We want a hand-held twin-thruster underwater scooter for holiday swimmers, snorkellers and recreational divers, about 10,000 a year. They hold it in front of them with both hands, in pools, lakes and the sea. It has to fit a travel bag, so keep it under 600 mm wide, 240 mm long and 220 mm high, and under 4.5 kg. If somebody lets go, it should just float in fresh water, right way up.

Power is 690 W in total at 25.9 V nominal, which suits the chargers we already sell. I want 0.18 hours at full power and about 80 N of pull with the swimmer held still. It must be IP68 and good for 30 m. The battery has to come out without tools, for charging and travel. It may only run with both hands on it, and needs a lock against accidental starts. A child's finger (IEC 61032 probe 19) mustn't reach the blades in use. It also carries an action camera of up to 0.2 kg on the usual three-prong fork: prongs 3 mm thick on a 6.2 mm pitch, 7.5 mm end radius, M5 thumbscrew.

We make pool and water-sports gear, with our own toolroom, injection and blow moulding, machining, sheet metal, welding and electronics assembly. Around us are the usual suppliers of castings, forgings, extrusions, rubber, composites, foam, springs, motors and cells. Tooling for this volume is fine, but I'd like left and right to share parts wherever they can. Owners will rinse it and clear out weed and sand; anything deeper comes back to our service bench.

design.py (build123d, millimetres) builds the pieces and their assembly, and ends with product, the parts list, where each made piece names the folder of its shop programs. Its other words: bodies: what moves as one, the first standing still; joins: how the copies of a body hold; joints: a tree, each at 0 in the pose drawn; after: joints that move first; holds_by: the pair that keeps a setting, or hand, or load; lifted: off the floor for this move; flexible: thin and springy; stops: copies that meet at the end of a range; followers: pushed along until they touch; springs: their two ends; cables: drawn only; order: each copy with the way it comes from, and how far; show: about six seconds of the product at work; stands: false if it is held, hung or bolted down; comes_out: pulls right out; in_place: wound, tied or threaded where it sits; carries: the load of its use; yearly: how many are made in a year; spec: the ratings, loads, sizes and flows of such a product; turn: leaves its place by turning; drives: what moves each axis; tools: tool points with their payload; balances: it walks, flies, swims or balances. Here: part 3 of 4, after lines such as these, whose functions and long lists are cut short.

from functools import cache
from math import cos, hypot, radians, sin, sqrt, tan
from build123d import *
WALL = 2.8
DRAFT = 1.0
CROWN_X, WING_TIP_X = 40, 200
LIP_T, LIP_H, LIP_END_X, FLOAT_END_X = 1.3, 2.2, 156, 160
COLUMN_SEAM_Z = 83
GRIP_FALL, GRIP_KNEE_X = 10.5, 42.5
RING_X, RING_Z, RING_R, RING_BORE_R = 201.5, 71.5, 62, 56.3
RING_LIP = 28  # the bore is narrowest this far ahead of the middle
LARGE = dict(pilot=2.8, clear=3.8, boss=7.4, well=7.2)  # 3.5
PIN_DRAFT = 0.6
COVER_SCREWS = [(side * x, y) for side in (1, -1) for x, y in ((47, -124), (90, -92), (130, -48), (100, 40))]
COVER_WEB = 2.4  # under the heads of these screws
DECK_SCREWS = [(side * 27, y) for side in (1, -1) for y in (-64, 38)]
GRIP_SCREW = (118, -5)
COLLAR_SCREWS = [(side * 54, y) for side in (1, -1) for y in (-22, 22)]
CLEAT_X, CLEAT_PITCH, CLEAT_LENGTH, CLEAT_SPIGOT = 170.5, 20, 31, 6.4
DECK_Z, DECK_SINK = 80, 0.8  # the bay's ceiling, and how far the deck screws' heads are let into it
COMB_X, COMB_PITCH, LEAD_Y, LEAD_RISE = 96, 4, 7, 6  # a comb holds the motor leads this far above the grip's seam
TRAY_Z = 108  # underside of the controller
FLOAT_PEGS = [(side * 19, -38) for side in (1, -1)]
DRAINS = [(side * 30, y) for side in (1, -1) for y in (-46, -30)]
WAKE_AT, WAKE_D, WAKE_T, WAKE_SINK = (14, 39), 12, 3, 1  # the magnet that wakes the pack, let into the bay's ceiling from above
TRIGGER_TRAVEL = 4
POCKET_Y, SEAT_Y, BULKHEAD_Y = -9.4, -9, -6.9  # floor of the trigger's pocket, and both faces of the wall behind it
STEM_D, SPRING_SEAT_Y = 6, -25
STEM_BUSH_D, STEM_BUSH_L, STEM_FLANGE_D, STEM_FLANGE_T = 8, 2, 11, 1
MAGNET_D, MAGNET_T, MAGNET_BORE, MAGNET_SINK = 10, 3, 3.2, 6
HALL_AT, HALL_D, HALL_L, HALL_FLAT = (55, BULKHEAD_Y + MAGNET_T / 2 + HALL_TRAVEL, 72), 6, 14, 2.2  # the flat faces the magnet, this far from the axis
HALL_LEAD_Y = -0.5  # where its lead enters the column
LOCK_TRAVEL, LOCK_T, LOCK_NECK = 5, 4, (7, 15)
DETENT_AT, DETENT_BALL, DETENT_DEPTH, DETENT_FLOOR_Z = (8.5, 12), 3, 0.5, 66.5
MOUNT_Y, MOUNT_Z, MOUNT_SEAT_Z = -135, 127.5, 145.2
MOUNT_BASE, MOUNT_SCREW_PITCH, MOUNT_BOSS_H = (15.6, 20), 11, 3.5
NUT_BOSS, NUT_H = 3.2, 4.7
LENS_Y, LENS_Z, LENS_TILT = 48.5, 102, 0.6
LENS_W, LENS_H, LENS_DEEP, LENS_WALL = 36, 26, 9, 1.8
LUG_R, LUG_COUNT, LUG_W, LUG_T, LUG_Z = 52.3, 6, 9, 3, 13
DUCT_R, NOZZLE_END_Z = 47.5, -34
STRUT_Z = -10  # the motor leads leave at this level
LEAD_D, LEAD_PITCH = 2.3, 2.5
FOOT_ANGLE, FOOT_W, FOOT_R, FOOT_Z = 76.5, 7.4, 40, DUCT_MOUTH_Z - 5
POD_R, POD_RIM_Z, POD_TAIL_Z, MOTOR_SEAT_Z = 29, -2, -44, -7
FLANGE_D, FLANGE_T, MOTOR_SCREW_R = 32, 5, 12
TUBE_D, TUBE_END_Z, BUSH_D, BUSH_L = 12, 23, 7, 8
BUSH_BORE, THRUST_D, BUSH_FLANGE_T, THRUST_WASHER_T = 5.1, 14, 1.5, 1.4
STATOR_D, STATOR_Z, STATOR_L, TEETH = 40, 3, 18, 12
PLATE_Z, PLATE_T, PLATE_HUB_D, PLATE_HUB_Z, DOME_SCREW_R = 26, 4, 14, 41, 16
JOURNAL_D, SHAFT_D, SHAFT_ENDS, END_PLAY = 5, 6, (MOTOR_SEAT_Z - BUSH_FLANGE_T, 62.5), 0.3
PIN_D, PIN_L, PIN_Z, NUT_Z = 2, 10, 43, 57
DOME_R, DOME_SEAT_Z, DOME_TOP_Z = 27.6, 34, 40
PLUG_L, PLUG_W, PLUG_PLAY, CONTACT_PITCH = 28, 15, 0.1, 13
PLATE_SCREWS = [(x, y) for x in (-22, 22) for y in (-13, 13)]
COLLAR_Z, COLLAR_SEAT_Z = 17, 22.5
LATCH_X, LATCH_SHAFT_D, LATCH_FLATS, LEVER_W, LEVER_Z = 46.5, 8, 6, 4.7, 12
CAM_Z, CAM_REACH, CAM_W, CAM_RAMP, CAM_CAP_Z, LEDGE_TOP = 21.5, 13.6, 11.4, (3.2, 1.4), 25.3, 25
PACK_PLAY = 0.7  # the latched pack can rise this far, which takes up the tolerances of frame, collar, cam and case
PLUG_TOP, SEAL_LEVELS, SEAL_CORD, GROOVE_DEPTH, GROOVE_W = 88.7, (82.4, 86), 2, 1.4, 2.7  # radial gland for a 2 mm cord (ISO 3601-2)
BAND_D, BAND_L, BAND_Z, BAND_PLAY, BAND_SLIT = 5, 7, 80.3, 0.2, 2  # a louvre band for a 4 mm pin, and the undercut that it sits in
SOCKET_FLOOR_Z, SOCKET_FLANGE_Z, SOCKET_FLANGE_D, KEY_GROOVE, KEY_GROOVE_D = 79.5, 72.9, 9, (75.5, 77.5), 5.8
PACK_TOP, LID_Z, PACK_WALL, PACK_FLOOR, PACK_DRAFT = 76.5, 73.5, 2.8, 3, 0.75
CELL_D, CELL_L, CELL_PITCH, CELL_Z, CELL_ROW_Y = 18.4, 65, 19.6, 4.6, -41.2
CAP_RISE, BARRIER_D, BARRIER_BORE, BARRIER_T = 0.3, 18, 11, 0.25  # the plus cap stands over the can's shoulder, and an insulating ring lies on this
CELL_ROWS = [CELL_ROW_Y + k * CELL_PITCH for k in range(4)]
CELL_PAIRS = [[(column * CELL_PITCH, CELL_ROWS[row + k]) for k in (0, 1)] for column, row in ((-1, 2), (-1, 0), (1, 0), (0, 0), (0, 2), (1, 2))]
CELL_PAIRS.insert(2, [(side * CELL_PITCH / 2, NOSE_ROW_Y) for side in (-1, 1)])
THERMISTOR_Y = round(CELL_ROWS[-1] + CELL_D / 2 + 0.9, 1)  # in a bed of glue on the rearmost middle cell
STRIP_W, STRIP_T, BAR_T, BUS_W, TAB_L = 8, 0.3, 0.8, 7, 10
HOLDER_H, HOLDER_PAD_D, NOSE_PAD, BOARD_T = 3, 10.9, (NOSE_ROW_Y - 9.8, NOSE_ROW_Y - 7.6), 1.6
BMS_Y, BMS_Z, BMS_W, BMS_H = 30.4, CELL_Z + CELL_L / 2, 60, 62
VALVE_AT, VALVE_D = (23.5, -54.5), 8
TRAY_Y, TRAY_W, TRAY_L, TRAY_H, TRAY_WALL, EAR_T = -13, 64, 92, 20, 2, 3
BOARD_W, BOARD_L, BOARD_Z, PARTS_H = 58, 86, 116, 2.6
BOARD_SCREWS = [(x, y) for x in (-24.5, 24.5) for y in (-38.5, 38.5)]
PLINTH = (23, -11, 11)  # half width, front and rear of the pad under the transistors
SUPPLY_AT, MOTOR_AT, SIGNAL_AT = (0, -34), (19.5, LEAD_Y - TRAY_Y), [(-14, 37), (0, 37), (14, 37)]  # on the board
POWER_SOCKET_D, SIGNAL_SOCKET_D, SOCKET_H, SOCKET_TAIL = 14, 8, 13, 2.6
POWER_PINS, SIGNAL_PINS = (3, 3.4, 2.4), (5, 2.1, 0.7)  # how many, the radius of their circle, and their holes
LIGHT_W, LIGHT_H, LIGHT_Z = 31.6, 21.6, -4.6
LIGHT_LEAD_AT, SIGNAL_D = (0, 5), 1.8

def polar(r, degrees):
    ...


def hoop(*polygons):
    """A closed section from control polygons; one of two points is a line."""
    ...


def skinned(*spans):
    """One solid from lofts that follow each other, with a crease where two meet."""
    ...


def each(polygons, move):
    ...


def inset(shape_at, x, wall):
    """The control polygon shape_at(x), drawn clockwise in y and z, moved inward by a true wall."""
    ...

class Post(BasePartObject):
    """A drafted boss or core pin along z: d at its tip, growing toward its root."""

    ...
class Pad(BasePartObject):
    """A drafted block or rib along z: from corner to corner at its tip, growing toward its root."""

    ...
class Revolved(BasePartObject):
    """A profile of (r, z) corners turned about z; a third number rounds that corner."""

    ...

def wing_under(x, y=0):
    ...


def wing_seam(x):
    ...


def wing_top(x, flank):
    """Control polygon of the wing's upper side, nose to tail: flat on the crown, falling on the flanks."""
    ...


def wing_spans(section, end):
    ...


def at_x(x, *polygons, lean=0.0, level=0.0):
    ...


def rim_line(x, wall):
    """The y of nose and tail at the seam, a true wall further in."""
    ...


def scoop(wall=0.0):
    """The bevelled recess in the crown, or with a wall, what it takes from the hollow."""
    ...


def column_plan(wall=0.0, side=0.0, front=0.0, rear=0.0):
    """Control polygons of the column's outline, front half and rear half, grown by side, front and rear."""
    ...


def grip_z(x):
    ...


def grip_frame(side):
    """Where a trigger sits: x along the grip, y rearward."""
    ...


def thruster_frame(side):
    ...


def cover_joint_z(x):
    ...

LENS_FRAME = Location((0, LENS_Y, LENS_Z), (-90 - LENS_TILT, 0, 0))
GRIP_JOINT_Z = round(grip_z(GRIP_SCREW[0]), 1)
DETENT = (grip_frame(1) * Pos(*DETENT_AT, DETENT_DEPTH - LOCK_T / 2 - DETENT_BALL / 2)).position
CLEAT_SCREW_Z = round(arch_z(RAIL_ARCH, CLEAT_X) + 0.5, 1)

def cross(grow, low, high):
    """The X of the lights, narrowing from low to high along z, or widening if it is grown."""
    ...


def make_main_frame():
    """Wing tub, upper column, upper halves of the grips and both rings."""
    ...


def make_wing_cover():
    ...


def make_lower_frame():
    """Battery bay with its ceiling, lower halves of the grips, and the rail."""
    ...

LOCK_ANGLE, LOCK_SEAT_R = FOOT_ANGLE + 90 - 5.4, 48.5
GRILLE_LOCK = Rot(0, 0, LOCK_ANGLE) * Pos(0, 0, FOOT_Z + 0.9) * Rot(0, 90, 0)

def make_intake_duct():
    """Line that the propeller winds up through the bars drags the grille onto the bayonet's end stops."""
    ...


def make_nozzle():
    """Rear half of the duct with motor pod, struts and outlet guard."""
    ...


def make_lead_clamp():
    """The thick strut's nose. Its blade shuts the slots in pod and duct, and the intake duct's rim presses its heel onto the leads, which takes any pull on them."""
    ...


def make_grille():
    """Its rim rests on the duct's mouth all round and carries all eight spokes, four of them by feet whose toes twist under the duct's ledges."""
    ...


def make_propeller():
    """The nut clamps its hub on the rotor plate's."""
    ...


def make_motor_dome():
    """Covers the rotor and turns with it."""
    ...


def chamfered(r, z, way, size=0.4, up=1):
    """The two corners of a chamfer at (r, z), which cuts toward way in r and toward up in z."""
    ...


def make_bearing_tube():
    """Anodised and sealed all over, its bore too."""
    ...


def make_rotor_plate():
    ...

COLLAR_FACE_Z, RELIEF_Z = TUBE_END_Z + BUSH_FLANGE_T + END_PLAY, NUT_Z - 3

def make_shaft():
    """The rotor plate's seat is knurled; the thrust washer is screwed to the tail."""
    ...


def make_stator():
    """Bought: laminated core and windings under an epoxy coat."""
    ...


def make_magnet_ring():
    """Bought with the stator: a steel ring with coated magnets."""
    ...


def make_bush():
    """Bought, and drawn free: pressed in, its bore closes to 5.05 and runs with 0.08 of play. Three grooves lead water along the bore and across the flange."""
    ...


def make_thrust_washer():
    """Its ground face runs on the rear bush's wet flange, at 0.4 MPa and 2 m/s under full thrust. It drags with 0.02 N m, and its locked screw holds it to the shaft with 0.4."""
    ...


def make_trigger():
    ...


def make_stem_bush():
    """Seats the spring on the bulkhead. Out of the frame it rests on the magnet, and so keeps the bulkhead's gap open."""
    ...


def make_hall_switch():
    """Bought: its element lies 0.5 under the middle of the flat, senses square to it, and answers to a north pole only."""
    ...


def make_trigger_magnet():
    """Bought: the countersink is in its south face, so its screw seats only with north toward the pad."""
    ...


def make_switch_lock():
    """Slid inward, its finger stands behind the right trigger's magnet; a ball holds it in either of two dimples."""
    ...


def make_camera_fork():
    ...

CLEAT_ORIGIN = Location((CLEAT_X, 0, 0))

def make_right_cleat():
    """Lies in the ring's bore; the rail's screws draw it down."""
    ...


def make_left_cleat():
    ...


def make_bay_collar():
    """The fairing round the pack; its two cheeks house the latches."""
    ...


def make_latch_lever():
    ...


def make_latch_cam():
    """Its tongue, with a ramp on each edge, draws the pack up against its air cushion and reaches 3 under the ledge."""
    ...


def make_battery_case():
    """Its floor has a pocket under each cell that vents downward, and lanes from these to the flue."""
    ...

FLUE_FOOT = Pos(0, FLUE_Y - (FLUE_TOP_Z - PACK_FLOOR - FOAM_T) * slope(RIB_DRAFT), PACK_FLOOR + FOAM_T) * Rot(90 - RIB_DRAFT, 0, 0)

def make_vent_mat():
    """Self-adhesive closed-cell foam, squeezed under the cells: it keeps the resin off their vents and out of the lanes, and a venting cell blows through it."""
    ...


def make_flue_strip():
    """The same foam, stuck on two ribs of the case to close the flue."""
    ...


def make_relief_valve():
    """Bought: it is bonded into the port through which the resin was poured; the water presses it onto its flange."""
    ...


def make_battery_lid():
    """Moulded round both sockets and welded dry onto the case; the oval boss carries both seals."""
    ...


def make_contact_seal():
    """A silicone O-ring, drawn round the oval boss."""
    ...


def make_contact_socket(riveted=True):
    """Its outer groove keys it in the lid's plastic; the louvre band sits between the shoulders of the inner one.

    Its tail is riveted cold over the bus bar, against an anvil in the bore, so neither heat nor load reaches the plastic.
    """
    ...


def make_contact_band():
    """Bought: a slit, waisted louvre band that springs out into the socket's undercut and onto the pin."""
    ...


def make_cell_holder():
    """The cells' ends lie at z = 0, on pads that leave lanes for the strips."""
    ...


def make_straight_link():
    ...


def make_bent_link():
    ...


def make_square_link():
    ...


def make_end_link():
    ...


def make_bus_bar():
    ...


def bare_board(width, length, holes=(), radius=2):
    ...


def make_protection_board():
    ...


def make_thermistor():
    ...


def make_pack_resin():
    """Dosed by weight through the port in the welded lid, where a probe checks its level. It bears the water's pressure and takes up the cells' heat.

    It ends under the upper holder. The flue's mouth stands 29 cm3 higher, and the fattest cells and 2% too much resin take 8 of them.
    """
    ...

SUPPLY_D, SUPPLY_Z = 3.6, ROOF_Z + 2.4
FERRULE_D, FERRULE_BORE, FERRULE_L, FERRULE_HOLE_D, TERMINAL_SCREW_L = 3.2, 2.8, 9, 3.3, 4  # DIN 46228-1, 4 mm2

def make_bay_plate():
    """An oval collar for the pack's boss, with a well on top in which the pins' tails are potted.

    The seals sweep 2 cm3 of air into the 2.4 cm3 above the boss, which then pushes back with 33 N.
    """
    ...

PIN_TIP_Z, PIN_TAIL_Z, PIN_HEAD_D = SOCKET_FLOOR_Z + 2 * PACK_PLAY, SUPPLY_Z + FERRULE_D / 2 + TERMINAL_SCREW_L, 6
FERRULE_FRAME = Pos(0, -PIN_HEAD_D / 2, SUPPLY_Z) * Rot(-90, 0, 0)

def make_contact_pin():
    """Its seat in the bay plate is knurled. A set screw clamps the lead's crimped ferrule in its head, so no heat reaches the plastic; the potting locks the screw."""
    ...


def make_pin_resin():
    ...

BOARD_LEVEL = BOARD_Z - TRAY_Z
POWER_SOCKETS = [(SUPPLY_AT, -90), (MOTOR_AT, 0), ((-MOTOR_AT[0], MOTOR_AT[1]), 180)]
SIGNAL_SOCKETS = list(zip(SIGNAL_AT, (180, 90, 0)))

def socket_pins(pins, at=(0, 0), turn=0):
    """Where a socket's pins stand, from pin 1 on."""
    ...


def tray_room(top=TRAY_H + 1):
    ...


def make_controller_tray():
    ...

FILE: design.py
def make_controller_board():
    with BuildPart() as board:
        add(bare_board(BOARD_W, BOARD_L, BOARD_SCREWS))
        for sockets, pins in ((POWER_SOCKETS, POWER_PINS), (SIGNAL_SOCKETS, SIGNAL_PINS)):
            with Locations(*(spot for socket in sockets for spot in socket_pins(pins, *socket))):
                Cylinder(pins[-1] / 2, 4 * BOARD_T, mode=Mode.SUBTRACT)
    return board.part


def make_thermal_pad():
    with BuildPart() as pad:
        Pad((-PLINTH[0], PLINTH[1]), (PLINTH[0], PLINTH[2]), 1.2, 0, 0)
    return pad.part


def make_controller_resin():
    with BuildPart() as resin:
        add(tray_room(TRAY_H - 0.5))
        with Locations((0, 0, BOARD_LEVEL)):
            add(bare_board(BOARD_W, BOARD_L), mode=Mode.SUBTRACT)
        with BuildPart(mode=Mode.SUBTRACT):  # the resin also runs between the parts on both faces of the board
            with BuildSketch(Plane.XY.offset(BOARD_LEVEL - PARTS_H)):
                RectangleRounded(BOARD_W - 0.4, BOARD_L - 0.4, 2)
            extrude(amount=BOARD_T + 2 * PARTS_H)
            Pad((-BOARD_W, PLINTH[1] - 1.5), (BOARD_W, PLINTH[2] + 1.5), BOARD_LEVEL, 0, 0, mode=Mode.SUBTRACT)
        with Locations((0, 0, BOARD_LEVEL - 1)):
            add(make_thermal_pad(), mode=Mode.SUBTRACT)
        with Locations(*BOARD_SCREWS):
            Post(5.6, BOARD_LEVEL, BOARD_LEVEL + BOARD_T + 2.4, 0, mode=Mode.SUBTRACT)
        for sockets, d in ((POWER_SOCKETS, POWER_SOCKET_D), (SIGNAL_SOCKETS, SIGNAL_SOCKET_D)):
            with Locations(*(at for at, _ in sockets)):
                Post(d + 0.04, BOARD_LEVEL + BOARD_T, TRAY_H, 0, mode=Mode.SUBTRACT)
    return resin.part


def wet_socket(d, pins):
    """Bought: a sealed, keyed socket that stands out of the resin."""
    with BuildPart() as socket:
        Revolved((0, 0), (d / 2, 0), (d / 2, SOCKET_H), (d / 2 - 1.1, SOCKET_H), (d / 2 - 1.5, SOCKET_H - 0.5), (d / 2 - 1.5, SOCKET_H - 8), (0, SOCKET_H - 8))
        Pad((-d / 2 + 1, -0.5), (-d / 2 + 2.3, 0.5), SOCKET_H - 1, SOCKET_H - 8, 0)
        with Locations(*socket_pins(pins)):
            Post(pins[-1] - 0.2, -SOCKET_TAIL, 0, 0)
    return socket.part


def wet_plug(d):
    """Bought: its overmoulded plug; the leads leave along +x."""
    with BuildPart() as plug:
        Revolved((0, SOCKET_H - 7.5), (d / 2 - 1.9, SOCKET_H - 7.5), (d / 2 - 1.49, SOCKET_H - 7), (d / 2 - 1.49, SOCKET_H), (d / 2, SOCKET_H), (d / 2, SOCKET_H + 7, 1.5), (0, SOCKET_H + 7))
        Pad((-d / 2, -0.6), (-d / 2 + 2.4, 0.6), SOCKET_H - 0.9, SOCKET_H - 8, 0, mode=Mode.SUBTRACT)
        with BuildSketch(Plane.YZ):
            with Locations((0, SOCKET_H + 3.5)):
                RectangleRounded(d * 0.7, 5, 2)
        extrude(amount=d / 2 + 1.5)
    return plug.part


def make_power_socket():
    return wet_socket(POWER_SOCKET_D, POWER_PINS)


def make_power_plug():
    return wet_plug(POWER_SOCKET_D)


def make_signal_socket():
    return wet_socket(SIGNAL_SOCKET_D, SIGNAL_PINS)


def make_signal_plug():
    return wet_plug(SIGNAL_SOCKET_D)


def lens_room(low, high):
    with BuildPart() as room:
        with BuildSketch(Plane.XY.offset(high)):
            RectangleRounded(LIGHT_W + 0.4, LIGHT_H + 0.4, 2.2)
        extrude(amount=low - high, taper=-DRAFT)
    return room.part


def make_light_lens():
    """A clear tray for the light board; its X stands in the column's wall."""
    with BuildPart() as lens:
        with BuildSketch():
            RectangleRounded(LENS_W - 0.4, LENS_H - 0.4, 4)
        extrude(amount=-LENS_DEEP, taper=-DRAFT)
        add(cross(0, 0, 3.5))
        add(lens_room(-LENS_DEEP - 1, LIGHT_Z), mode=Mode.SUBTRACT)
        with BuildSketch(Plane.XY.offset(-LENS_WALL)):
            RectangleRounded(LIGHT_W - 1.6, LIGHT_H - 1.6, 1.5)
        extrude(amount=-4, taper=-DRAFT, mode=Mode.SUBTRACT)
    return lens.part


def make_light_board():
    return bare_board(LIGHT_W, LIGHT_H)


def make_light_resin():
    with BuildPart() as resin:
        add(lens_room(0.2 - LENS_DEEP, LIGHT_Z))
        with Locations((0, 0, LIGHT_Z - BOARD_T)):
            add(make_light_board(), mode=Mode.SUBTRACT)
        with Locations(LIGHT_LEAD_AT):
            Post(SIGNAL_D + 0.6, LIGHT_Z - BOARD_T, -LENS_DEEP, 10, mode=Mode.SUBTRACT)
            Pad((-4.2, -0.9), (4.2, 0.9), LIGHT_Z - BOARD_T - 1.3, LIGHT_Z - BOARD_T + 0.1, 0, mode=Mode.SUBTRACT)  # the lead's solder joints
    return resin.part


# ---- Buoyancy ----
@cache
def float_body():
    def section(x, flank):
        top = inset(lambda u: wing_top(u, flank), x, WALL + 0.3)
        if abs(abs(x) - CROWN_X) < 0.01:
            top = [((a + c) / 2, (b + d) / 2) for (a, b), (c, d) in zip(top, inset(lambda u: wing_top(u, not flank), x, WALL + 0.3))]
        nose, tail = rim_line(x, WALL + LIP_T + 0.9)
        seam = wing_seam(x) - 1
        top[0], top[-1] = (nose, seam), (tail, seam)
        top[1], top[-2] = (max(top[1][0], nose + 0.2), top[1][1]), (min(top[-2][0], tail - 0.2), top[-2][1])
        top[2], top[-3] = (max(top[2][0], nose + 0.9), top[2][1]), (min(top[-3][0], tail - 0.9), top[-3][1])
        rear, front = ([(edge, seam), *((y, wing_under(x, y) + WALL + 0.15) for y in (edge + way * 0.6, edge + way * 6, edge + way * 14, 0))] for edge, way in ((tail, -1), (nose, 1)))
        return at_x(x, top, rear, front[::-1], lean=0)
    return wing_spans(section, FLOAT_END_X)


def make_wing_float():
    """Rigid closed-cell foam that fills the wing, and the column down to the controller."""
    tray_front, over_plugs = TRAY_Y - TRAY_L / 2, BOARD_Z + BOARD_T + SOCKET_H + 8.5
    with BuildPart() as foam:
        add(skinned([hoop(*each(column_plan(wall), lambda x, y: (x, y, z))) for wall, z in ((WALL + 1.8, BOARD_Z), (WALL + 1, 150))]))
        for front, rear, z, half in ((tray_front - 1.5, 60, TRAY_Z + TRAY_H + 1.5, 60), (TRAY_Y + MOTOR_AT[1] - 11, 60, over_plugs, 60), (-90, TRAY_Y + SUPPLY_AT[1] + 9, over_plugs, 9)):
            Pad((-half, front), (half, rear), z, TRAY_Z, 2, mode=Mode.SUBTRACT)
        add(float_body())
        add(scoop(WALL + 0.4), mode=Mode.SUBTRACT)
        for x, y in COVER_SCREWS:
            with Locations((x, y)):
                Post(LARGE["well"] + 5.2, 200, wing_under(x) - 5, PIN_DRAFT, mode=Mode.SUBTRACT)
                if y > 0:  # open to the tail
                    Pad((-5.8, 0), (5.8, 20), 200, wing_under(x) - 5, PIN_DRAFT, mode=Mode.SUBTRACT)
        with Locations((0, MOUNT_Y)):
            Pad((-10.5, -25), (10.5, 13), MOUNT_SEAT_Z + MOUNT_BOSS_H + 5.5, MOUNT_SEAT_Z - 5, 3, mode=Mode.SUBTRACT)
    return foam.part


def make_column_float():
    """Fills the column round the bay plate, under the controller; the supply leads lie in its groove."""
    low, high = COLUMN_SEAM_Z, TRAY_Z - 0.2
    with BuildPart() as foam:
        Pad((-38.4, -57.5), (38.4, 31), high, low, 2)
        Pad((-20, -75), (20, 0), high, low, 2)  # between the front bosses
        x, y = (reach + 5.5 for reach in PLATE_SCREWS[-1])
        Pad((-x, -y), (x, y), low + 10, low - 1, 2, mode=Mode.SUBTRACT)
        Pad((-PLUG_L / 2 - 3.6, -PLUG_W / 2 - 3.6), (PLUG_L / 2 + 3.6, PLUG_W / 2 + 3.6), low + 9, high + 1, 2, mode=Mode.SUBTRACT)
        for side in (1, -1):  # the leads rise from the grips here
            Pad((side * 31.5, -4), (side * 45, 17), low - 1, high + 1, 2, mode=Mode.SUBTRACT)
        Pad((-10, -80), (10, -5), SUPPLY_Z - SUPPLY_D, high + 1, 2, mode=Mode.SUBTRACT)
        with Locations(*DRAINS):
            Post(6, high + 1, low - 1, 2, mode=Mode.SUBTRACT)
        with Locations(*FLOAT_PEGS):
            Post(3.4, low + 10, low - 1, DRAFT, mode=Mode.SUBTRACT)
    return foam.part


def make_duct_float():
    """A sleeve that slides over the intake duct up to the ring's screw bosses; the head of the grille's lock screw keeps it there. Its groove passes that screw's boss."""
    low, high = RING_LIP + 1.5, FOOT_Z - 2.5
    with BuildPart() as foam:
        Revolved((DUCT_R, low), (RING_BORE_R - 1, low), (RING_BORE_R - 1, low + 4.5), (58, low + 12.5), (57.6, high, 5), (DUCT_R - 0.5, high))
        with Locations(Rot(0, 0, LOCK_ANGLE)):
            Pad((DUCT_R - 2, -3.6), (LOCK_SEAT_R + 0.4, 3.6), high + 1, low - 1, mode=Mode.SUBTRACT)
    return foam.part


# ---- Springs and standard parts ----
TRIGGER_SPRING = dict(wire=0.6, outer=9, active_coils=6, free_length=27, fitted_length=SEAT_Y - STEM_FLANGE_T - SPRING_SEAT_Y)
DETENT_SPRING = dict(wire=0.45, outer=3, active_coils=8, free_length=7.4, fitted_length=round(DETENT.Z - DETENT_BALL / 2 - DETENT_FLOOR_Z + 0.6, 1))


def sleeve(bore, outside, length):
    with BuildPart() as part:
        Revolved((bore / 2, 0), (outside / 2, 0), (outside / 2, length), (bore / 2, length))
    return part.part


def make_trigger_spring():
    return sleeve(TRIGGER_SPRING["outer"] - 2 * TRIGGER_SPRING["wire"], TRIGGER_SPRING["outer"], TRIGGER_SPRING["fitted_length"])


def make_detent_spring():
    return sleeve(DETENT_SPRING["outer"] - 2 * DETENT_SPRING["wire"], DETENT_SPRING["outer"], DETENT_SPRING["fitted_length"])


def make_latch_washer():
    """Bought: a bowed spring washer; its crown presses on the collar."""
    with BuildPart() as washer:
        with BuildSketch(Plane.XZ):
            with BuildLine():
                for z in (0, 0.25):
                    ThreePointArc((-7.6, z), (0, z + 0.65), (7.6, z))
                for x in (-7.6, 7.6):
                    Line((x, 0), (x, 0.25))
            make_face()
        extrude(amount=8, both=True)
        add(sleeve(8.4, 15, 1), mode=Mode.INTERSECT)
    return washer.part


def pan_screw(d, length, head, high, point):
    with BuildPart() as screw:
        tip, run = (0.1 * d, 0.8 * d) if point else (0.38 * d, 0.12 * d)
        Revolved((0, -length), (tip, -length), (d / 2, run - length), (d / 2, 0), (head / 2, 0), (head / 2, high, 0.5 * high), (0, high))
        with PolarLocations(0, 2, 0, 180), Locations((0, 0, high)):
            Box(0.55 * head, 0.2 * d, high, mode=Mode.SUBTRACT)
    return screw.part


def countersunk_screw():
    with BuildPart() as screw:
        Revolved((0, -12), (0.1, -12), (1.5, -8.4), (1.5, -1.5), (3, 0), (0, 0))
        with PolarLocations(0, 2, 0, 180):
            Box(3.2, 0.6, 2, mode=Mode.SUBTRACT)
    return screw.part


def make_terminal_screw():
    with BuildPart() as screw:
        Revolved((0, -TERMINAL_SCREW_L), *chamfered(1.5, -TERMINAL_SCREW_L, -1, 0.35), (1.5, 0), (0, 0))
        with BuildSketch():
            RegularPolygon(0.75, 6, major_radius=False)
        extrude(amount=-1.6, mode=Mode.SUBTRACT)
    return screw.part


def hexagon_nut(high, cap):
    with BuildPart() as nut:
        with BuildSketch():
            RegularPolygon(4, 6, major_radius=False)
        extrude(amount=high)
        if cap:
            Revolved((0, high), (3.8, high), (3.8, 10, 3.7), (0, 10))
        Post(5, 0, 6, 0, mode=Mode.SUBTRACT)
    return nut.part


def rod(d, length, edge):
    with BuildPart() as part:
        Revolved((0, 0), *chamfered(d / 2, 0, -1, edge), *chamfered(d / 2, length, -1, edge, -1)[::-1], (0, length))
    return part.part

def make_cell():
    """Bought: flat topped; it vents into the groove round its plus cap."""
    shoulder = CELL_L - CAP_RISE
    with BuildPart() as cell:
        Revolved((0, 0), *chamfered(CELL_D / 2, 0, -1), *chamfered(CELL_D / 2, shoulder, -1, up=-1)[::-1], (6.5, shoulder), (6.5, CELL_L - 1.2), (4, CELL_L - 1.2), (4, CELL_L), (0, CELL_L))
    return cell.part


def make_ball():
    with BuildPart() as ball:
        Sphere(DETENT_BALL / 2)
    return ball.part


# ---- Where the copies stand ----
SIDES = (1, -1)  # copy 1 is on the right, seen from the front
UP = Rot(180, 0, 0)
THRUSTERS = [thruster_frame(side) for side in SIDES]
GRIPS = [grip_frame(side) for side in SIDES]
AFT = Rot(-90, 0, 0)  # turns z rearward
LATCHES = [Pos(side * LATCH_X, 0, 0) for side in SIDES]
TRAY = Pos(0, TRAY_Y, TRAY_Z)
BOARD_TOP = Pos(0, TRAY_Y, BOARD_Z + BOARD_T)
CONTACTS = [Pos(side * CONTACT_PITCH / 2, 0, 0) for side in SIDES]  # plus, minus
TOP_Z = CELL_Z + CELL_L
CELLS = [Pos(*at, CELL_Z) if k % 2 else Pos(*at, TOP_Z) * UP for k, pair in enumerate(CELL_PAIRS) for at in pair]
UNDERNEATH = Pos(0, 0, CELL_Z) * Rot(0, 180, 0)  # turns a top link into a bottom one
POWER_PLACES, SIGNAL_PLACES = ([BOARD_TOP * Pos(at) * Rot(0, 0, turn) for at, turn in sockets] for sockets in (POWER_SOCKETS, SIGNAL_SOCKETS))
PLUG_Z = BOARD_Z + BOARD_T + SOCKET_H + 3.5


def round_axis(radius, count, start, z):
    return [thruster * Pos(*polar(radius, start + 360 * k / count), z) for thruster in THRUSTERS for k in range(count)]


if __name__ == "__main__":
    intake, nozzle, grille, propeller, motor_dome = make_intake_duct(), make_nozzle(), make_grille(), make_propeller(), make_motor_dome()
    tube, plate, shaft, stator, magnets, bush = make_bearing_tube(), make_rotor_plate(), make_shaft(), make_stator(), make_magnet_ring(), make_bush()
    trigger, trigger_spring, lever, cam = make_trigger(), make_trigger_spring(), make_latch_lever(), make_latch_cam()
    cell, holder, seal, socket, band, pin = make_cell(), make_cell_holder(), make_contact_seal(), make_contact_socket(), make_contact_band(), make_contact_pin()
    straight, bent, square, end, bar = make_straight_link(), make_bent_link(), make_square_link(), make_end_link(), make_bus_bar()
    power_socket, power_plug, signal_socket, signal_plug = make_power_socket(), make_power_plug(), make_signal_socket(), make_signal_plug()
    small, long, large = pan_screw(2.9, 9.5, 5.5, 2.4, True), pan_screw(2.9, 16, 5.5, 2.4, True), pan_screw(3.5, 9.5, 6.6, 2.9, True)
    deck_screw, m3, m3_short, sunk = pan_screw(3.5, 13, 6.6, 2.9, True), pan_screw(3, 8, 5.6, 2.4, False), pan_screw(3, 6, 5.6, 2.4, False), countersunk_screw()
    washer, wave, cap_nut, drive_pin = make_thrust_washer(), make_latch_washer(), hexagon_nut(4, True), rod(PIN_D, PIN_L, 0.2)
    magnet, stem_bush, hall, lead_clamp, duct_float = make_trigger_magnet(), make_stem_bush(), make_hall_switch(), make_lead_clamp(), make_duct_float()
    barrier, ferrule, terminal_screw = sleeve(BARRIER_BORE, BARRIER_D, BARRIER_T), sleeve(FERRULE_BORE, FERRULE_D, FERRULE_L), make_terminal_screw()
    assembly = Compound(children=[
        Location() * make_main_frame(),  # Main frame-1
        Location() * make_wing_cover(),  # Wing cover-1
        Location() * make_lower_frame(),  # Lower frame-1
        Location() * make_bay_collar(),  # Bay collar-1
        Location() * make_wing_float(),  # Wing float-1
        Location() * make_column_float(),  # Column float-1
        Pos(*WAKE_AT, COLUMN_SEAM_Z - WAKE_SINK) * rod(WAKE_D, WAKE_T, 0.3),  # Wake magnet-1
        CLEAT_ORIGIN * make_right_cleat(),  # Right cleat-1
        CLEAT_ORIGIN.inverse() * make_left_cleat(),  # Left cleat-1
        Pos(0, MOUNT_Y, MOUNT_Z) * make_camera_fork(),  # Camera fork-1
        Pos(-MOUNT_BASE[0] / 2 - NUT_BOSS, MOUNT_Y, MOUNT_Z) * Plane.YZ.location * hexagon_nut(NUT_H, False),  # Fork nut-1
        *[place * intake for place in THRUSTERS],  # Intake duct
        *[place * nozzle for place in THRUSTERS],  # Nozzle
        *[place * lead_clamp for place in THRUSTERS],  # Lead clamp
        *[place * grille for place in THRUSTERS],  # Grille
        *[place * duct_float for place in THRUSTERS],  # Duct float
        *[place * GRILLE_LOCK * Pos(0, 0, LOCK_SEAT_R) * small for place in THRUSTERS],  # Grille screw
        *[place * tube for place in THRUSTERS],  # Bearing tube
        *[place * stator for place in THRUSTERS],  # Stator
        *[place * end_of_tube * bush for place in THRUSTERS for end_of_tube in (Pos(0, 0, TUBE_END_Z), Pos(0, 0, MOTOR_SEAT_Z) * UP)],  # Bush
        *[place * shaft for place in THRUSTERS],  # Shaft
        *[place * plate for place in THRUSTERS],  # Rotor plate
        *[place * magnets for place in THRUSTERS],  # Magnet ring
        *[place * motor_dome for place in THRUSTERS],  # Motor dome
        *[place * propeller for place in THRUSTERS],  # Propeller
        *[place * Pos(-PIN_L / 2, 0, PIN_Z) * Rot(0, 90, 0) * drive_pin for place in THRUSTERS],  # Drive pin
        *[place * Pos(0, 0, NUT_Z) * cap_nut for place in THRUSTERS],  # Cap nut
        *[place * Pos(0, 0, SHAFT_ENDS[0] - THRUST_WASHER_T) * washer for place in THRUSTERS],  # Thrust washer
        *[place * Pos(0, 0, SHAFT_ENDS[0] - THRUST_WASHER_T) * UP * m3_short for place in THRUSTERS],  # Shaft screw
        *[place * UP * m3 for place in round_axis(MOTOR_SCREW_R, 3, 60, MOTOR_SEAT_Z - 3)],  # Motor screw
        *[place * m3 for place in round_axis(DOME_SCREW_R, 2, 0, DOME_SEAT_Z)],  # Dome screw
        *[place * UP * long for place in round_axis(LUG_R, LUG_COUNT, 30, LUG_Z - LUG_T)],  # Duct screw
        *[place * trigger for place in GRIPS],  # Trigger
        *[place * Pos(0, SPRING_SEAT_Y, 0) * AFT * trigger_spring for place in GRIPS],  # Trigger spring
        *[place * Pos(0, SEAT_Y, 0) * AFT * stem_bush for place in GRIPS],  # Stem bush
        *[place * Pos(0, BULKHEAD_Y, 0) * AFT * magnet for place in GRIPS],  # Trigger magnet
        *[place * Pos(0, BULKHEAD_Y + MAGNET_T, 0) * AFT * sunk for place in GRIPS],  # Magnet screw
        *[Pos(side * HALL_AT[0], *HALL_AT[1:]) * Rot(0, 0, turn) * hall for side, turn in zip(SIDES, (0, 180))],  # Hall switch
        GRIPS[0] * make_switch_lock(),  # Switch lock-1
        Pos(DETENT) * make_ball(),  # Detent ball-1
        Pos(DETENT.X, DETENT.Y, DETENT_FLOOR_Z) * make_detent_spring(),  # Detent spring-1
        *[place * lever for place in LATCHES],  # Latch lever
        *[place * Rot(0, 0, turn) * cam for place, turn in zip(LATCHES, (0, 180))],  # Latch cam
        *[place * Pos(0, 0, COLLAR_Z + 1.5) * wave for place in LATCHES],  # Latch washer
        *[place * Pos(0, 0, CAM_CAP_Z + 1.5) * small for place in LATCHES],  # Latch screw
        Location() * make_bay_plate(),  # Bay plate-1
        *[place * pin for place in CONTACTS],  # Contact pin
        *[place * FERRULE_FRAME * ferrule for place in CONTACTS],  # Ferrule
        *[place * Pos(0, 0, PIN_TAIL_Z) * terminal_screw for place in CONTACTS],  # Terminal screw
        Location() * make_pin_resin(),  # Pin resin-1
        TRAY * make_controller_tray(),  # Controller tray-1
        TRAY * Pos(0, 0, BOARD_LEVEL - 1) * make_thermal_pad(),  # Thermal pad-1
        TRAY * Pos(0, 0, BOARD_LEVEL) * make_controller_board(),  # Controller board-1
        TRAY * make_controller_resin(),  # Controller resin-1
        *[BOARD_TOP * Pos(at) * m3_short for at in BOARD_SCREWS],  # Board screw
        *[place * power_socket for place in POWER_PLACES],  # Power socket
        *[place * power_plug for place in POWER_PLACES],  # Power plug
        *[place * signal_socket for place in SIGNAL_PLACES],  # Signal socket
        *[place * signal_plug for place in SIGNAL_PLACES],  # Signal plug
        LENS_FRAME * make_light_lens(),  # Light lens-1
        LENS_FRAME * Pos(0, 0, LIGHT_Z - BOARD_T) * make_light_board(),  # Light board-1
        LENS_FRAME * make_light_resin(),  # Light resin-1
        Location() * make_battery_case(),  # Battery case-1
        Location() * make_battery_lid(),  # Battery lid-1
        Pos(*VALVE_AT, PACK_TOP) * make_relief_valve(),  # Relief valve-1
        Pos(0, 0, PACK_FLOOR) * make_vent_mat(),  # Vent mat-1
        FLUE_FOOT * make_flue_strip(),  # Flue strip-1
        *[Pos(0, 0, z) * seal for z in SEAL_LEVELS],  # Contact seal
        *[place * socket for place in CONTACTS],  # Contact socket
        *[place * Pos(0, 0, BAND_Z) * band for place in CONTACTS],  # Contact band
        *[place * holder for place in (Pos(0, 0, CELL_Z), Pos(0, 0, TOP_Z) * Rot(0, 180, 0))],  # Cell holder
        *[place * cell for place in CELLS],  # Cell
        *[place * Pos(0, 0, CELL_L - CAP_RISE) * barrier for place in CELLS],  # Barrier ring
        *[Pos(x, 0, 0) * UNDERNEATH * straight for x in (-CELL_PITCH, 0)],  # Straight link
        *[place * bent for place in (Pos(0, 0, TOP_Z), UNDERNEATH)],  # Bent link
        *[Pos(CELL_PITCH / 2, y + CELL_PITCH / 2, TOP_Z) * square for y in CELL_ROWS[::2]],  # Square link
        *[place * Pos(-CELL_PITCH, 0, 0) * end for place in (UNDERNEATH, Pos(0, 0, TOP_Z))],  # End link
        *[place * Pos(0, 0, SOCKET_FLANGE_Z - BAR_T) * bar for place in CONTACTS],  # Bus bar
        Pos(0, BMS_Y, BMS_Z) * AFT * Rot(0, 0, 180) * make_protection_board(),  # Protection board-1
        Pos(0, THERMISTOR_Y, BMS_Z) * make_thermistor(),  # Thermistor-1
        Location() * make_pack_resin(),  # Pack resin-1
        *[Pos(x, y, cover_joint_z(x) - COVER_WEB) * UP * large for x, y in COVER_SCREWS],  # Cover screw
        *[Pos(x, y, DECK_Z + DECK_SINK) * UP * deck_screw for x, y in DECK_SCREWS],  # Deck screw
        *[Pos(side * GRIP_SCREW[0], GRIP_SCREW[1], GRIP_JOINT_Z - WALL) * UP * deck_screw for side in SIDES],  # Grip screw
        *[Pos(x, y, TRAY_Z + EAR_T) * deck_screw for x, y in DECK_SCREWS],  # Tray screw
        *[Pos(x, y, DECK_Z) * UP * small for x, y in PLATE_SCREWS],  # Plate screw
        *[Pos(x, y, COLLAR_SEAT_Z - WALL) * UP * small for x, y in COLLAR_SCREWS],  # Collar screw
        *[Pos(0, MOUNT_Y + side * MOUNT_SCREW_PITCH / 2, MOUNT_SEAT_Z + MOUNT_BOSS_H + 2.2) * small for side in SIDES],  # Fork screw
        *[Pos(side * CLEAT_X, y * CLEAT_PITCH / 2, CLEAT_SCREW_Z) * UP * sunk for side in SIDES for y in SIDES],  # Cleat screw
    ])


# ---- The product ----
LIME, BLUE, NAVY, BLACK, STEEL = "#9bd318 plastic", "#33587f plastic", "#16304a plastic", "#1c1f26 plastic", "stainless steel"
NAMES = ("right", "left")
FORWARD, REARWARD, ABOVE, BELOW = [0, -1, 0], [0, 1, 0], [0, 0, 1], [0, 0, -1]


def made(name, material, finish, **more):
    return {name: {"folder": name.lower().replace(" ", "_"), "material": material, "finish": finish, **more}}


def stainless(standard):
    return {"bought": standard, "material": "stainless steel 316", "finish": STEEL}


def copies(name, count, first=1):
    return [f"{name}-{k}" for k in range(first, first + count)]


def put(names, way, travel):
    return {"put": names if isinstance(names, list) else [names], "from": list(way), "travel": travel}


def passing(place, point, way, body="frame"):
    """A point of a cable and its direction there, given in the frame of a piece."""
    at = (place * Pos(point)).position
    return [body, [round(v, 2) for v in at], [round(v, 3) for v in ((place * Pos(Vector(point) + Vector(way).normalized())).position - at)]]


def cable(d, colour, stops):
    """A cable through these stops, with one more in the middle of each sharp bend to keep it round."""
    through = stops[:1]
    for (body, *start), stop in zip(stops, stops[1:]):
        a, u, b, v = map(Vector, (*start, *stop[1:]))
        if u.dot(v) < 0.6:
            through.append(passing(Location(), (a + b) / 2 + (u - v) * (b - a).length * 0.146, u + v, body))
        through.append(stop)
    return {"d": d, "finish": f"{colour} rubber", "through": through}


def mirrored(side, stops):
    return [passing(Location(), (side * x, y, z), (side * u, v, w)) for (x, y, z), (u, v, w) in stops]


def motor_lead(side, k):
    """From the windings through the thick strut, the ring and the grip, and up the column to its plug; k is -1, 0 or 1."""
    thruster, y, level = thruster_frame(side), LEAD_Y + k * LEAD_PITCH, STRUT_Z - k * LEAD_D
    in_pod = [((17.9, -k * 3.4, STATOR_Z - 2.6), (0.1 - 0.1 * k, 0.1 * k, -1)), ((POD_R - WALL, 0, level), (1, 0, 0)), ((DUCT_R, 0, level), (1, 0, 0)), ((RING_R - 2, 0, level), (1, 0, 0))]  # in the open between duct and ring
    inside = [((126, -level, grip_z(126) - 5), (-1, 0, 0.25)), ((COMB_X, LEAD_Y + k * COMB_PITCH, grip_z(COMB_X) + LEAD_RISE), (-1, 0, 0.25)), ((46, y, grip_z(46) + 6.5), (-1, 0, 0.19)), ((37.5, y, 99), (0, 0, 1)),
              ((37.5, y, PLUG_Z - 9.5), (0, 0, 1)), ((MOTOR_AT[0] + POWER_SOCKET_D / 2 + 1.5, y, PLUG_Z), (-1, 0, 0))]
    return cable(LEAD_D, "black", [*(passing(thruster, *stop) for stop in in_pod), *mirrored(side, inside)])


def hall_lead(side):
    x, y, z = HALL_AT
    plug_x, plug_y, crest = SIGNAL_AT[-1][0] + SIGNAL_SOCKET_D / 2 + 1.5, TRAY_Y + SIGNAL_AT[-1][1], z + HALL_L + 6.4
    return cable(SIGNAL_D, "grey", mirrored(side, [((x, y, z + HALL_L), (0, 0, 1)), ((x - 6.4, (y + HALL_LEAD_Y) / 2, crest), (-1, 0.25, 0)), ((43.5, HALL_LEAD_Y, crest), (-1, 0.2, 0)), ((34.3, HALL_LEAD_Y + 3, 102), (0, 0.5, 1)), ((34.3, plug_y - 3, 123), (0, 0.4, 1)),
                                                   ((plug_x + 4, plug_y, PLUG_Z), (-1, 0, 0)), ((plug_x, plug_y, PLUG_Z), (-1, 0, 0))]))


def supply_lead(side):
    x, plug_y = CONTACT_PITCH / 2, TRAY_Y + SUPPLY_AT[1] - POWER_SOCKET_D / 2 - 1.5
    way = [((x, -PIN_HEAD_D / 2, SUPPLY_Z), FORWARD), ((x, -20, SUPPLY_Z), FORWARD), ((4, plug_y, SUPPLY_Z), FORWARD), ((3, plug_y - 16, (SUPPLY_Z + PLUG_Z) / 2), ABOVE), ((2.1, plug_y, PLUG_Z), REARWARD)]
    return cable(SUPPLY_D, "red" if side > 0 else "black", mirrored(side, way))


def light_lead():
    gap_y, plug_y = LENS_Y - LENS_DEEP - 3.4, TRAY_Y + SIGNAL_AT[1][1] + SIGNAL_SOCKET_D / 2 + 1.5
    return cable(SIGNAL_D, "grey", [passing(LENS_FRAME, (*LIGHT_LEAD_AT, LIGHT_Z - BOARD_T), (0, 0, -1)), *mirrored(1, [((0, gap_y, LENS_Z + 1.3), ABOVE), ((0, gap_y, PLUG_Z - 6.6), ABOVE), ((0, plug_y, PLUG_Z), FORWARD)])])


# Balance taps, in series order: where each leaves its link (x, y), whether on top, and the x of its pad on the protection board
TAPS = [(-CELL_PITCH, CELL_ROWS[-1], False, -CELL_PITCH), (-CELL_PITCH - 2, CELL_ROWS[1], True, -26.5), (CELL_PITCH + 2, CELL_ROWS[1], False, 26.5),
        (CELL_PITCH + 2, CELL_ROWS[1], True, 25), (0, CELL_ROWS[-1], False, 0), (CELL_PITCH - 2, CELL_ROWS[-1], True, CELL_PITCH - 2)]
TAP_PAD_Z = BMS_H / 2 - 3


def tap_lead(x, y, top, pad_x):
    way, level = (1, TOP_Z) if top else (-1, CELL_Z)
    stops = [((x, y, level + way * 0.7), (0, 1, way * 0.1)), ((pad_x, CELL_ROWS[-1] + 8.8, level + way * 1.2), REARWARD), ((pad_x, BMS_Y - 0.9, level - way * 1.8), (0, 0.1, -way)), ((pad_x, BMS_Y - 0.4, BMS_Z + way * TAP_PAD_Z), (0, 0.3, -way))]
    return cable(0.8, "white", [passing(Location(), *stop, "battery") for stop in stops])


def thruster_steps(k):
    one, side = (lambda name: f"{name}-{k}"), NAMES[k - 1]
    across_shaft = passing(THRUSTERS[k - 1], (0, 0, 0), (1, 0, 0))[2]
    return [{"group": f"{side} rotor", "steps": [{"put": [one("Shaft")]}, put(one("Rotor plate"), FORWARD, 40), put(one("Magnet ring"), REARWARD, 45)]},
            {"group": f"{side} motor", "steps": [{"put": [one("Bearing tube")]}, put(one("Stator"), FORWARD, 28), put(f"Bush-{2 * k - 1}", FORWARD, 10), put(f"Bush-{2 * k}", REARWARD, 10), put(f"@{side} rotor", FORWARD, 40),
                                                 put(one("Thrust washer"), REARWARD, 6), put(one("Shaft screw"), REARWARD, 10)]},
            {"group": f"{side} thruster", "steps": [{"put": [one("Nozzle")]}, put(f"@{side} motor", FORWARD, 30), put(copies("Motor screw", 3, 3 * k - 2), REARWARD, 45), put(one("Lead clamp"), FORWARD, 25), put(one("Motor dome"), FORWARD, 65),
                                                    put(copies("Dome screw", 2, 2 * k - 1), FORWARD, 15), put(one("Drive pin"), across_shaft, 12), put(one("Propeller"), FORWARD, 25), put(one("Cap nut"), FORWARD, 10), put(one("Intake duct"), FORWARD, 60)]},
            put(f"@{side} thruster", REARWARD, 135), put(copies("Duct screw", LUG_COUNT, LUG_COUNT * k - 5), REARWARD, 45)]


def trigger_steps(k):
    return [{"group": f"{NAMES[k - 1]} trigger", "steps": [{"put": [f"Trigger-{k}"]}, put(f"Trigger spring-{k}", REARWARD, 20), put(f"Stem bush-{k}", REARWARD, 5), put(f"Trigger magnet-{k}", REARWARD, 5), put(f"Magnet screw-{k}", REARWARD, 14)]}]


def ringed_cell(k):
    return {"group": f"cell {k}", "steps": [{"put": [f"Cell-{k}"]}, put(f"Barrier ring-{k}", passing(CELLS[k - 1], (0, 0, 0), ABOVE)[2], 5)]}


def grip_up(side):
    return [round(side * sin(radians(GRIP_FALL)), 4), 0, round(cos(radians(GRIP_FALL)), 4)]


ROTOR = ("Shaft", "Rotor plate", "Magnet ring", "Motor dome", "Propeller", "Drive pin", "Cap nut", "Thrust washer", "Shaft screw")
LINKS = {"End link-2": (0,), "Straight link-1": (0, 1), "Bent link-1": (1, 2), "Bent link-2": (2, 3), "Square link-1": (3, 4), "Straight link-2": (4, 5), "Square link-2": (5, 6), "End link-1": (6,)}  # the cell pairs that each joins
MOTOR = "frameless flooded outrunner motor 4018, 12N14P, 25.9 V 350 W, 170 rpm/V, epoxy coated"
RESIN = {"bought": "polyurethane potting resin", "material": "resin", "finish": BLACK}

product = {
    "name": "Twin-thruster underwater scooter",
    "yearly": 10000,
    "pieces": {
        **made("Main frame", "PC-ABS", LIME), **made("Wing cover", "PC-ABS", LIME), **made("Lower frame", "PC-ABS", LIME), **made("Bay collar", "PC-ABS", LIME),
        **made("Wing float", "foam", "white foam"), **made("Column float", "foam", "white foam"), **made("Duct float", "foam", "black foam"),
        **made("Right cleat", "PC-ABS", LIME), **made("Left cleat", "PC-ABS", BLUE),
        **made("Camera fork", "PC", BLUE),
        **made("Intake duct", "PP-GF30", NAVY), **made("Nozzle", "PP-GF30", NAVY), **made("Lead clamp", "PP-GF30", NAVY), **made("Grille", "PC", BLUE), **made("Propeller", "PA6-GF30", NAVY), **made("Motor dome", "PC-ABS", NAVY),
        **made("Bearing tube", "aluminium 6061-T6", "black anodised aluminium"), **made("Rotor plate", "aluminium 6061-T6", "black anodised aluminium"), **made("Shaft", "stainless steel 316", STEEL, threads=[{"male": True, "d": 5, "pitch": 0.8, "from": [0, 0, RELIEF_Z + 2], "to": [0, 0, SHAFT_ENDS[1]]}]),
        **made("Thrust washer", "stainless steel 316", STEEL),
        **made("Trigger", "PC-ABS", BLUE), **made("Trigger spring", "stainless steel 304", STEEL), **made("Stem bush", "acetal (POM)", BLACK), **made("Switch lock", "acetal (POM)", "#c0281e plastic"), **made("Detent spring", "stainless steel 304", STEEL),
        **made("Latch lever", "PA6-GF30", BLACK), **made("Latch cam", "acetal (POM)", BLACK),
        **made("Bay plate", "PC V0", BLACK), **made("Contact pin", "brass C360", "gold"), **made("Controller tray", "aluminium A380", "dark grey paint"), **made("Controller board", "FR4", "green"),
        **made("Light lens", "PC", "clear"), **made("Light board", "FR4", "white"),
        **made("Battery case", "PC V0", LIME), **made("Battery lid", "PC V0", LIME), **made("Contact socket", "brass C260", "gold", set=True), **made("Cell holder", "PC-ABS V0", BLACK), **made("Protection board", "FR4", "green"),
        **made("Straight link", "copper", "copper"), **made("Bent link", "copper", "copper"), **made("Square link", "copper", "copper"), **made("End link", "copper", "copper"), **made("Bus bar", "copper", "nickel"),
        **made("Vent mat", "foam", "black foam"), **made("Flue strip", "foam", "black foam"),
        "Stator": {"bought": MOTOR, "material": "steel", "finish": "copper", "grams": 160},
        "Magnet ring": {"bought": MOTOR, "material": "steel", "finish": "blackened steel", "grams": 78},
        "Bush": {"bought": "flanged water-lubricated bush 5x7x8, flange 14x1.5, grooved, PTFE-filled PPS without graphite or carbon, insulating", "material": "PPS", "finish": "grey plastic", "grams": 0.5},
        "Trigger magnet": {"bought": "countersunk ring magnet 10x3.2x3, south on the countersunk face, neodymium, epoxy coated", "material": "neodymium", "finish": BLACK, "grams": 1.5},
        "Wake magnet": {"bought": "disc magnet 12x3, neodymium, epoxy coated", "material": "neodymium", "finish": BLACK, "grams": 2.5},
        "Hall switch": {"bought": "potted micropower Hall sensor 6x14 with a flat, element 0.5 under the flat's middle within 0.2, unipolar, high from 5 mT and low under 3 mT (each within 2), 3.3 V 5 uA, IP68, three-core lead", "material": "PBT-GF30", "finish": BLACK, "grams": 1.5},
        "Cell": {"bought": "Li-ion cell 18650, 3.7 V 2.8 Ah 25 A, 16 milliohm DC, nickel-plated steel can, plus cap 0.3 proud", "material": "steel", "finish": "#3c8f5a plastic", "grams": 46},
        "Barrier ring": {"bought": "self-adhesive insulating ring for 18650 cells, 18x11x0.25, fish paper", "material": "card", "finish": "#4f6b58 plastic", "grams": 0.05},
        "Thermistor": {"bought": "NTC thermistor 10k with leads", "material": "epoxy", "finish": BLACK, "grams": 0.2},
        "Contact seal": {"bought": "O-ring 20x2, silicone", "material": "silicone", "finish": "#c8452d rubber", "grams": 0.25},
        "Relief valve": {"bought": "one-way relief valve for an 8 mm port, opens outward at 0.5 bar, IP68 to 50 m", "material": "PC", "finish": BLACK, "grams": 0.3},
        "Contact band": {"bought": "louvre contact band for a 4 mm pin, 40 A, gold plated", "material": "phosphor bronze", "finish": "gold", "flexible": True, "grams": 0.15},
        "Thermal pad": {"bought": "thermal pad 46x22x1.2, 3 W/mK", "material": "silicone", "finish": "#8fb4d8 rubber", "grams": 3},
        "Controller resin": {**RESIN, "grams": 100}, "Pin resin": {**RESIN, "grams": 4}, "Light resin": {**RESIN, "grams": 3},
        "Pack resin": {**RESIN, "bought": "polyurethane potting resin, flame retardant, 0.35 W/mK, 1.2 g/cm3", "grams": 185},
        "Power socket": {"bought": "IP68 keyed board socket, 3 poles, 60 V 35 A", "material": "PBT-GF30", "finish": BLACK, "grams": 5},
        "Power plug": {"bought": "IP68 keyed angle plug, 3 poles, 60 V 35 A", "material": "TPU", "finish": BLACK, "grams": 6},
        "Signal socket": {"bought": "IP68 keyed board socket, 5 poles, 30 V 1 A", "material": "PBT-GF30", "finish": BLACK, "grams": 1.5},
        "Signal plug": {"bought": "IP68 keyed angle plug, 5 poles, 30 V 1 A", "material": "TPU", "finish": BLACK, "grams": 1.5},
        "Fork nut": stainless("ISO4032 M5"), "Cap nut": stainless("DIN1587 M5"), "Drive pin": stainless("ISO2338 2x10"), "Shaft screw": stainless("ISO7045 M3x6"), "Terminal screw": stainless("ISO4026 M3x4"),
        "Ferrule": {"bought": "wire-end ferrule 4 mm2 x 9, tinned, crimped on its lead", "material": "copper", "finish": "tin", "grams": 0.15},
        "Latch washer": {**stainless("bowed spring washer 8.4x15x0.25, free height 1.8, 20 N at 0.7"), "flexible": True, "grams": 0.2},
        "Detent ball": stainless("BALL 3"), "Motor screw": stainless("ISO7045 M3x8"), "Dome screw": stainless("ISO7045 M3x8"), "Board screw": stainless("ISO7045 M3x6"),
        **{name: stainless("TAPPING 2.9x9.5") for name in ("Latch screw", "Plate screw", "Collar screw", "Fork screw", "Grille screw")},
        "Duct screw": stainless("TAPPING 2.9x16"), "Cover screw": stainless("TAPPING 3.5x9.5"), "Tray screw": stainless("TAPPING 3.5x13"), "Deck screw": stainless("TAPPING 3.5x13"), "Grip screw": stainless("TAPPING 3.5x13"),
        **{name: {**stainless("countersunk screw for plastics 3x12"), "threads": [{"male": True, "d": 3, "pitch": -1.35, "from": [0, 0, -1.5], "to": [0, 0, -12]}]} for name in ("Cleat screw", "Magnet screw")},
    },
    "bodies": {
        "frame": ["Main frame-1"],
        **{f"{side} rotor": [*(f"{name}-{k}" for name in ROTOR), *copies("Dome screw", 2, 2 * k - 1)] for k, side in enumerate(NAMES, 1)},
        **{f"{side} trigger": [f"{name}-{k}" for name in ("Trigger", "Trigger magnet", "Magnet screw")] for k, side in enumerate(NAMES, 1)},
        **{f"{side} latch": [f"{name}-{k}" for name in ("Latch lever", "Latch cam", "Latch screw", "Latch washer")] for k, side in enumerate(NAMES, 1)},
        "lock": ["Switch lock-1"],
        "ball": ["Detent ball-1"],
        "battery": ["Battery case-1", "Battery lid-1", "Relief valve-1", "Vent mat-1", "Flue strip-1", "Protection board-1", "Thermistor-1", "Pack resin-1", *copies("Cell", 14), *copies("Barrier ring", 14), *LINKS, *(copy for name in ("Contact seal", "Contact socket", "Contact band", "Cell holder", "Bus bar") for copy in copies(name, 2))],
    },
    # Welds: the copper links are laser welded to the cells. The bus bars are riveted to their sockets, and soldered only at the board, 40 mm from the lid's plastic.
    # The pack's lid is welded to its case ultrasonically, before the resin is poured.
    # The cap nuts and the shaft, motor and board screws are set with threadlocker and the rotor plate and bushes with retaining compound, which fill the joints and keep sea water out of them.
    # No liquid threadlocker goes near PC or PC-ABS, which it cracks: the dome screws come with a dry nylon coat all round the thread (DIN 267-28), which locks and seals, and the potting locks the terminal screws.
    "joins": [
        *([f"Bush-{k}", f"Bearing tube-{(k + 1) // 2}", "press"] for k in range(1, 5)),
        *([f"{a}-{k}", f"{b}-{k}", how] for k in (1, 2) for a, b, how in (("Stator", "Bearing tube", "glue"), ("Rotor plate", "Shaft", "press"), ("Magnet ring", "Rotor plate", "glue"), ("Grille", "Intake duct", "snap"),
                                                                          ("Contact band", "Contact socket", "snap"), ("Contact socket", "Bus bar", "stake"))),
        *([f"{a}-{k}", f"{b}-1", how] for k in (1, 2) for a, b, how in (("Hall switch", "Lower frame", "glue"), ("Contact pin", "Bay plate", "press"), ("Contact pin", "Pin resin", "glue"), ("Contact socket", "Battery lid", "overmould"),
                                                                        ("Bus bar", "Protection board", "solder"), ("End link", "Protection board", "solder"))),
        *([ring, cell, "glue"] for ring, cell in zip(copies("Barrier ring", 14), copies("Cell", 14))),
        *([link, f"Cell-{2 * pair + k}", "weld"] for link, pairs in LINKS.items() for pair in pairs for k in (1, 2)),
        *([f"{kind} socket-{k}", *to] for to in (("Controller board-1", "solder"), ("Controller resin-1", "glue")) for kind in ("Power", "Signal") for k in (1, 2, 3)),
        *([f"{kind} plug-{k}", f"{kind} socket-{k}", "press"] for kind in ("Power", "Signal") for k in (1, 2, 3)),
        ["Wake magnet-1", "Lower frame-1", "glue"], ["Fork nut-1", "Camera fork-1", "glue"], ["Battery lid-1", "Battery case-1", "weld"], ["Thermistor-1", "Cell-12", "glue"], ["Light lens-1", "Main frame-1", "glue"],
        ["Light resin-1", "Light lens-1", "glue"], ["Light resin-1", "Light board-1", "glue"], *(["Controller resin-1", f"{name}-1", "glue"] for name in ("Controller tray", "Controller board", "Thermal pad")), ["Pin resin-1", "Bay plate-1", "glue"],
        *([f"{name}-1", "Battery case-1", "glue"] for name in ("Pack resin", "Vent mat", "Flue strip")), ["Relief valve-1", "Battery lid-1", "glue"],
    ],
    "joints": [
        *({"name": f"{name} propeller", "type": "hinge", "on": "frame", "moves": f"{name} rotor", "at": [side * RING_X, 0, RING_Z], "axis": FORWARD} for name, side in zip(NAMES, SIDES)),
        *({"name": f"{name} trigger", "type": "slide", "on": "frame", "moves": f"{name} trigger", "at": list(grip.position), "axis": REARWARD, "range": [0, TRIGGER_TRAVEL]} for name, grip in zip(NAMES, GRIPS)),
        *({"name": f"{name} latch", "type": "hinge", "on": "frame", "moves": f"{name} latch", "at": [side * LATCH_X, 0, CAM_Z], "axis": [0, 0, -side], "range": [0, 90],
           "holds_by": [f"Latch washer-{k}", "Bay collar-1"]} for k, (name, side) in enumerate(zip(NAMES, SIDES), 1)),
        {"name": "lock", "type": "slide", "on": "frame", "moves": "lock", "at": passing(GRIPS[0], (*DETENT_AT, 0), ABOVE)[1], "axis": passing(GRIPS[0], (0, 0, 0), (-1, 0, 0))[2], "range": [0, LOCK_TRAVEL], "holds_by": ["Detent ball-1", "Switch lock-1"]},
        {"name": "detent", "type": "slide", "on": "frame", "moves": "ball", "at": list(DETENT), "axis": ABOVE, "range": [-DETENT_DEPTH - 0.2, 0]},
        {"name": "battery", "type": "slide", "on": "frame", "moves": "battery", "at": [0, 0, PACK_TOP], "axis": BELOW, "range": [-PACK_PLAY, PLUG_TOP - LEVER_Z], "comes_out": True, "lifted": True,
         "after": {"right latch": 90, "left latch": 90}, "holds_by": "hand"},  # only while the latches are open; shut, their cams carry it
    ],
    "stops": [
        *({"joint": f"{name} trigger", "at": at, "between": [f"{piece}-{k}", "Main frame-1"]} for k, name in enumerate(NAMES, 1) for at, piece in ((0, "Trigger magnet"), (TRIGGER_TRAVEL, "Trigger"))),
        *({"joint": f"{name} latch", "at": at, "between": [f"Latch cam-{k}", "Bay collar-1"]} for k, name in enumerate(NAMES, 1) for at in (0, 90)),
        *({"joint": "lock", "at": at, "between": ["Switch lock-1", "Lower frame-1"]} for at in (0, LOCK_TRAVEL)),
        {"joint": "battery", "at": -PACK_PLAY, "between": ["Battery lid-1", "Lower frame-1"]},
    ],
    "followers": [{"joint": "detent", "between": ["Detent ball-1", "Switch lock-1"], "toward": 1}],
    "springs": [
        *({"copy": f"Trigger spring-{k}", "from": passing(grip, (0, SEAT_Y - STEM_FLANGE_T, 0), ABOVE)[:2], "to": passing(grip, (0, SPRING_SEAT_Y, 0), ABOVE, f"{name} trigger")[:2]} for k, (name, grip) in enumerate(zip(NAMES, GRIPS), 1)),
        {"copy": "Detent spring-1", "from": ["frame", [DETENT.X, DETENT.Y, DETENT_FLOOR_Z]], "to": ["ball", [DETENT.X, DETENT.Y, DETENT_FLOOR_Z + DETENT_SPRING["fitted_length"]]]},
    ],

    # Direct drive: 170 rpm/V is 0.056 N m/A; 13.3 A gives 0.72 N m at 3,800 rpm, and 20 A gives 1.1 N m.
    "drives": [{"joint": f"{name} propeller", "by": [f"Stator-{k}", f"Magnet ring-{k}"], "rated": 0.72, "peak": 1.1, "speed": 22800, "brake": False} for k, name in enumerate(NAMES, 1)],
    "tools": [{"on": "Camera fork-1", "at": [0, MOUNT_Y, MOUNT_Z], "payload_kg": 0.2}],
    "balances": True,
    "stands": False,
    # Rails: 25.9 V, 27 A (the controller limits it to 32 A) from the 7S2P pack, through the protection board's fuses and switches, the bus bars, the bay pins and two 12 AWG leads to the controller;
    #   10 V, 0.3 A from the controller's step-down converter, for the gate drivers; 3.3 V, 80 mA from its regulator, for the microcontroller, Hall switches and lights. At rest the pack gives 0.1 mA.
    #   A pack that has run flat shuts its monitor down, then draws under 5 uA, and wakes only on the charger.
    #   Out of the bay the protection board's switches stay open and its sockets dead. A charger's voltage closes them, and so does a magnetic switch high on the board's rear face, under the wake magnet:
    #   it senses upward along the board, either pole, on at 3 mT and off at 2. The magnet gives it about 8 mT with the pack home, and 1 mT with the pack 20 lower.
    # Each motor (13.3 A, 20 A peak; no brake; commutated from its three phase voltages): three gate drivers and six 60 V transistors, and three 16 AWG leads through the thick strut and the grip.
    #   They come with the stator and end in a 35 A plug; they are laid into the strut's open channel as the motor goes in, and the plug goes through the ring's window with the thruster.
    # Each trigger: a Hall switch on a three-core lead to a microcontroller input. The gate drivers' supply comes on only while both are pressed, so the one lock keeps both motors dead; letting go of both cuts it in any mode.
    #   The field square to the sensor's flat changes its sign as the magnet passes: -27 mT at rest, 23 mT pressed. The switch comes on at 2.6 mm of the 4 and lets go at 2.4,
    #   both within 0.5 for all scatter, so a trigger that sticks 1.9 short of home still reads let go, as does a lost magnet. The controller starts only after it has read both as let go.
    # Lights: four outputs, one five-core lead. Cells: six balance taps and a thermistor lead to the protection board.
    #   A run at full power leaves 41 W in the cells and 4 W in links and board: 32 kJ into 1,000 J/K in 0.197 h, so 32 K even if the water took none.
    "cables": [
        *(motor_lead(side, k) for side in SIDES for k in (-1, 0, 1)), *(hall_lead(side) for side in SIDES), *(supply_lead(side) for side in SIDES), light_lead(), *(tap_lead(*tap) for tap in TAPS),
        {"d": 0.8, "finish": "black rubber", "through": [["battery", [0, THERMISTOR_Y, BMS_Z + 3], ABOVE], ["battery", [0, BMS_Y - 0.4, BMS_Z + 12], [0, 0.3, 1]]]},
    ],
    "order": [
        {"put": ["Main frame-1"]},
        {"group": "camera fork", "steps": [{"put": ["Camera fork-1"]}, put("Fork nut-1", [-1, 0, 0], 6)]}, put("@camera fork", BELOW, 10), put(copies("Fork screw", 2), ABOVE, 14),
        {"group": "lights", "steps": [{"put": ["Light lens-1"]}, put("Light board-1", passing(LENS_FRAME, (0, 0, 0), BELOW)[2], 8), {"put": ["Light resin-1"], "in_place": "poured"}]},
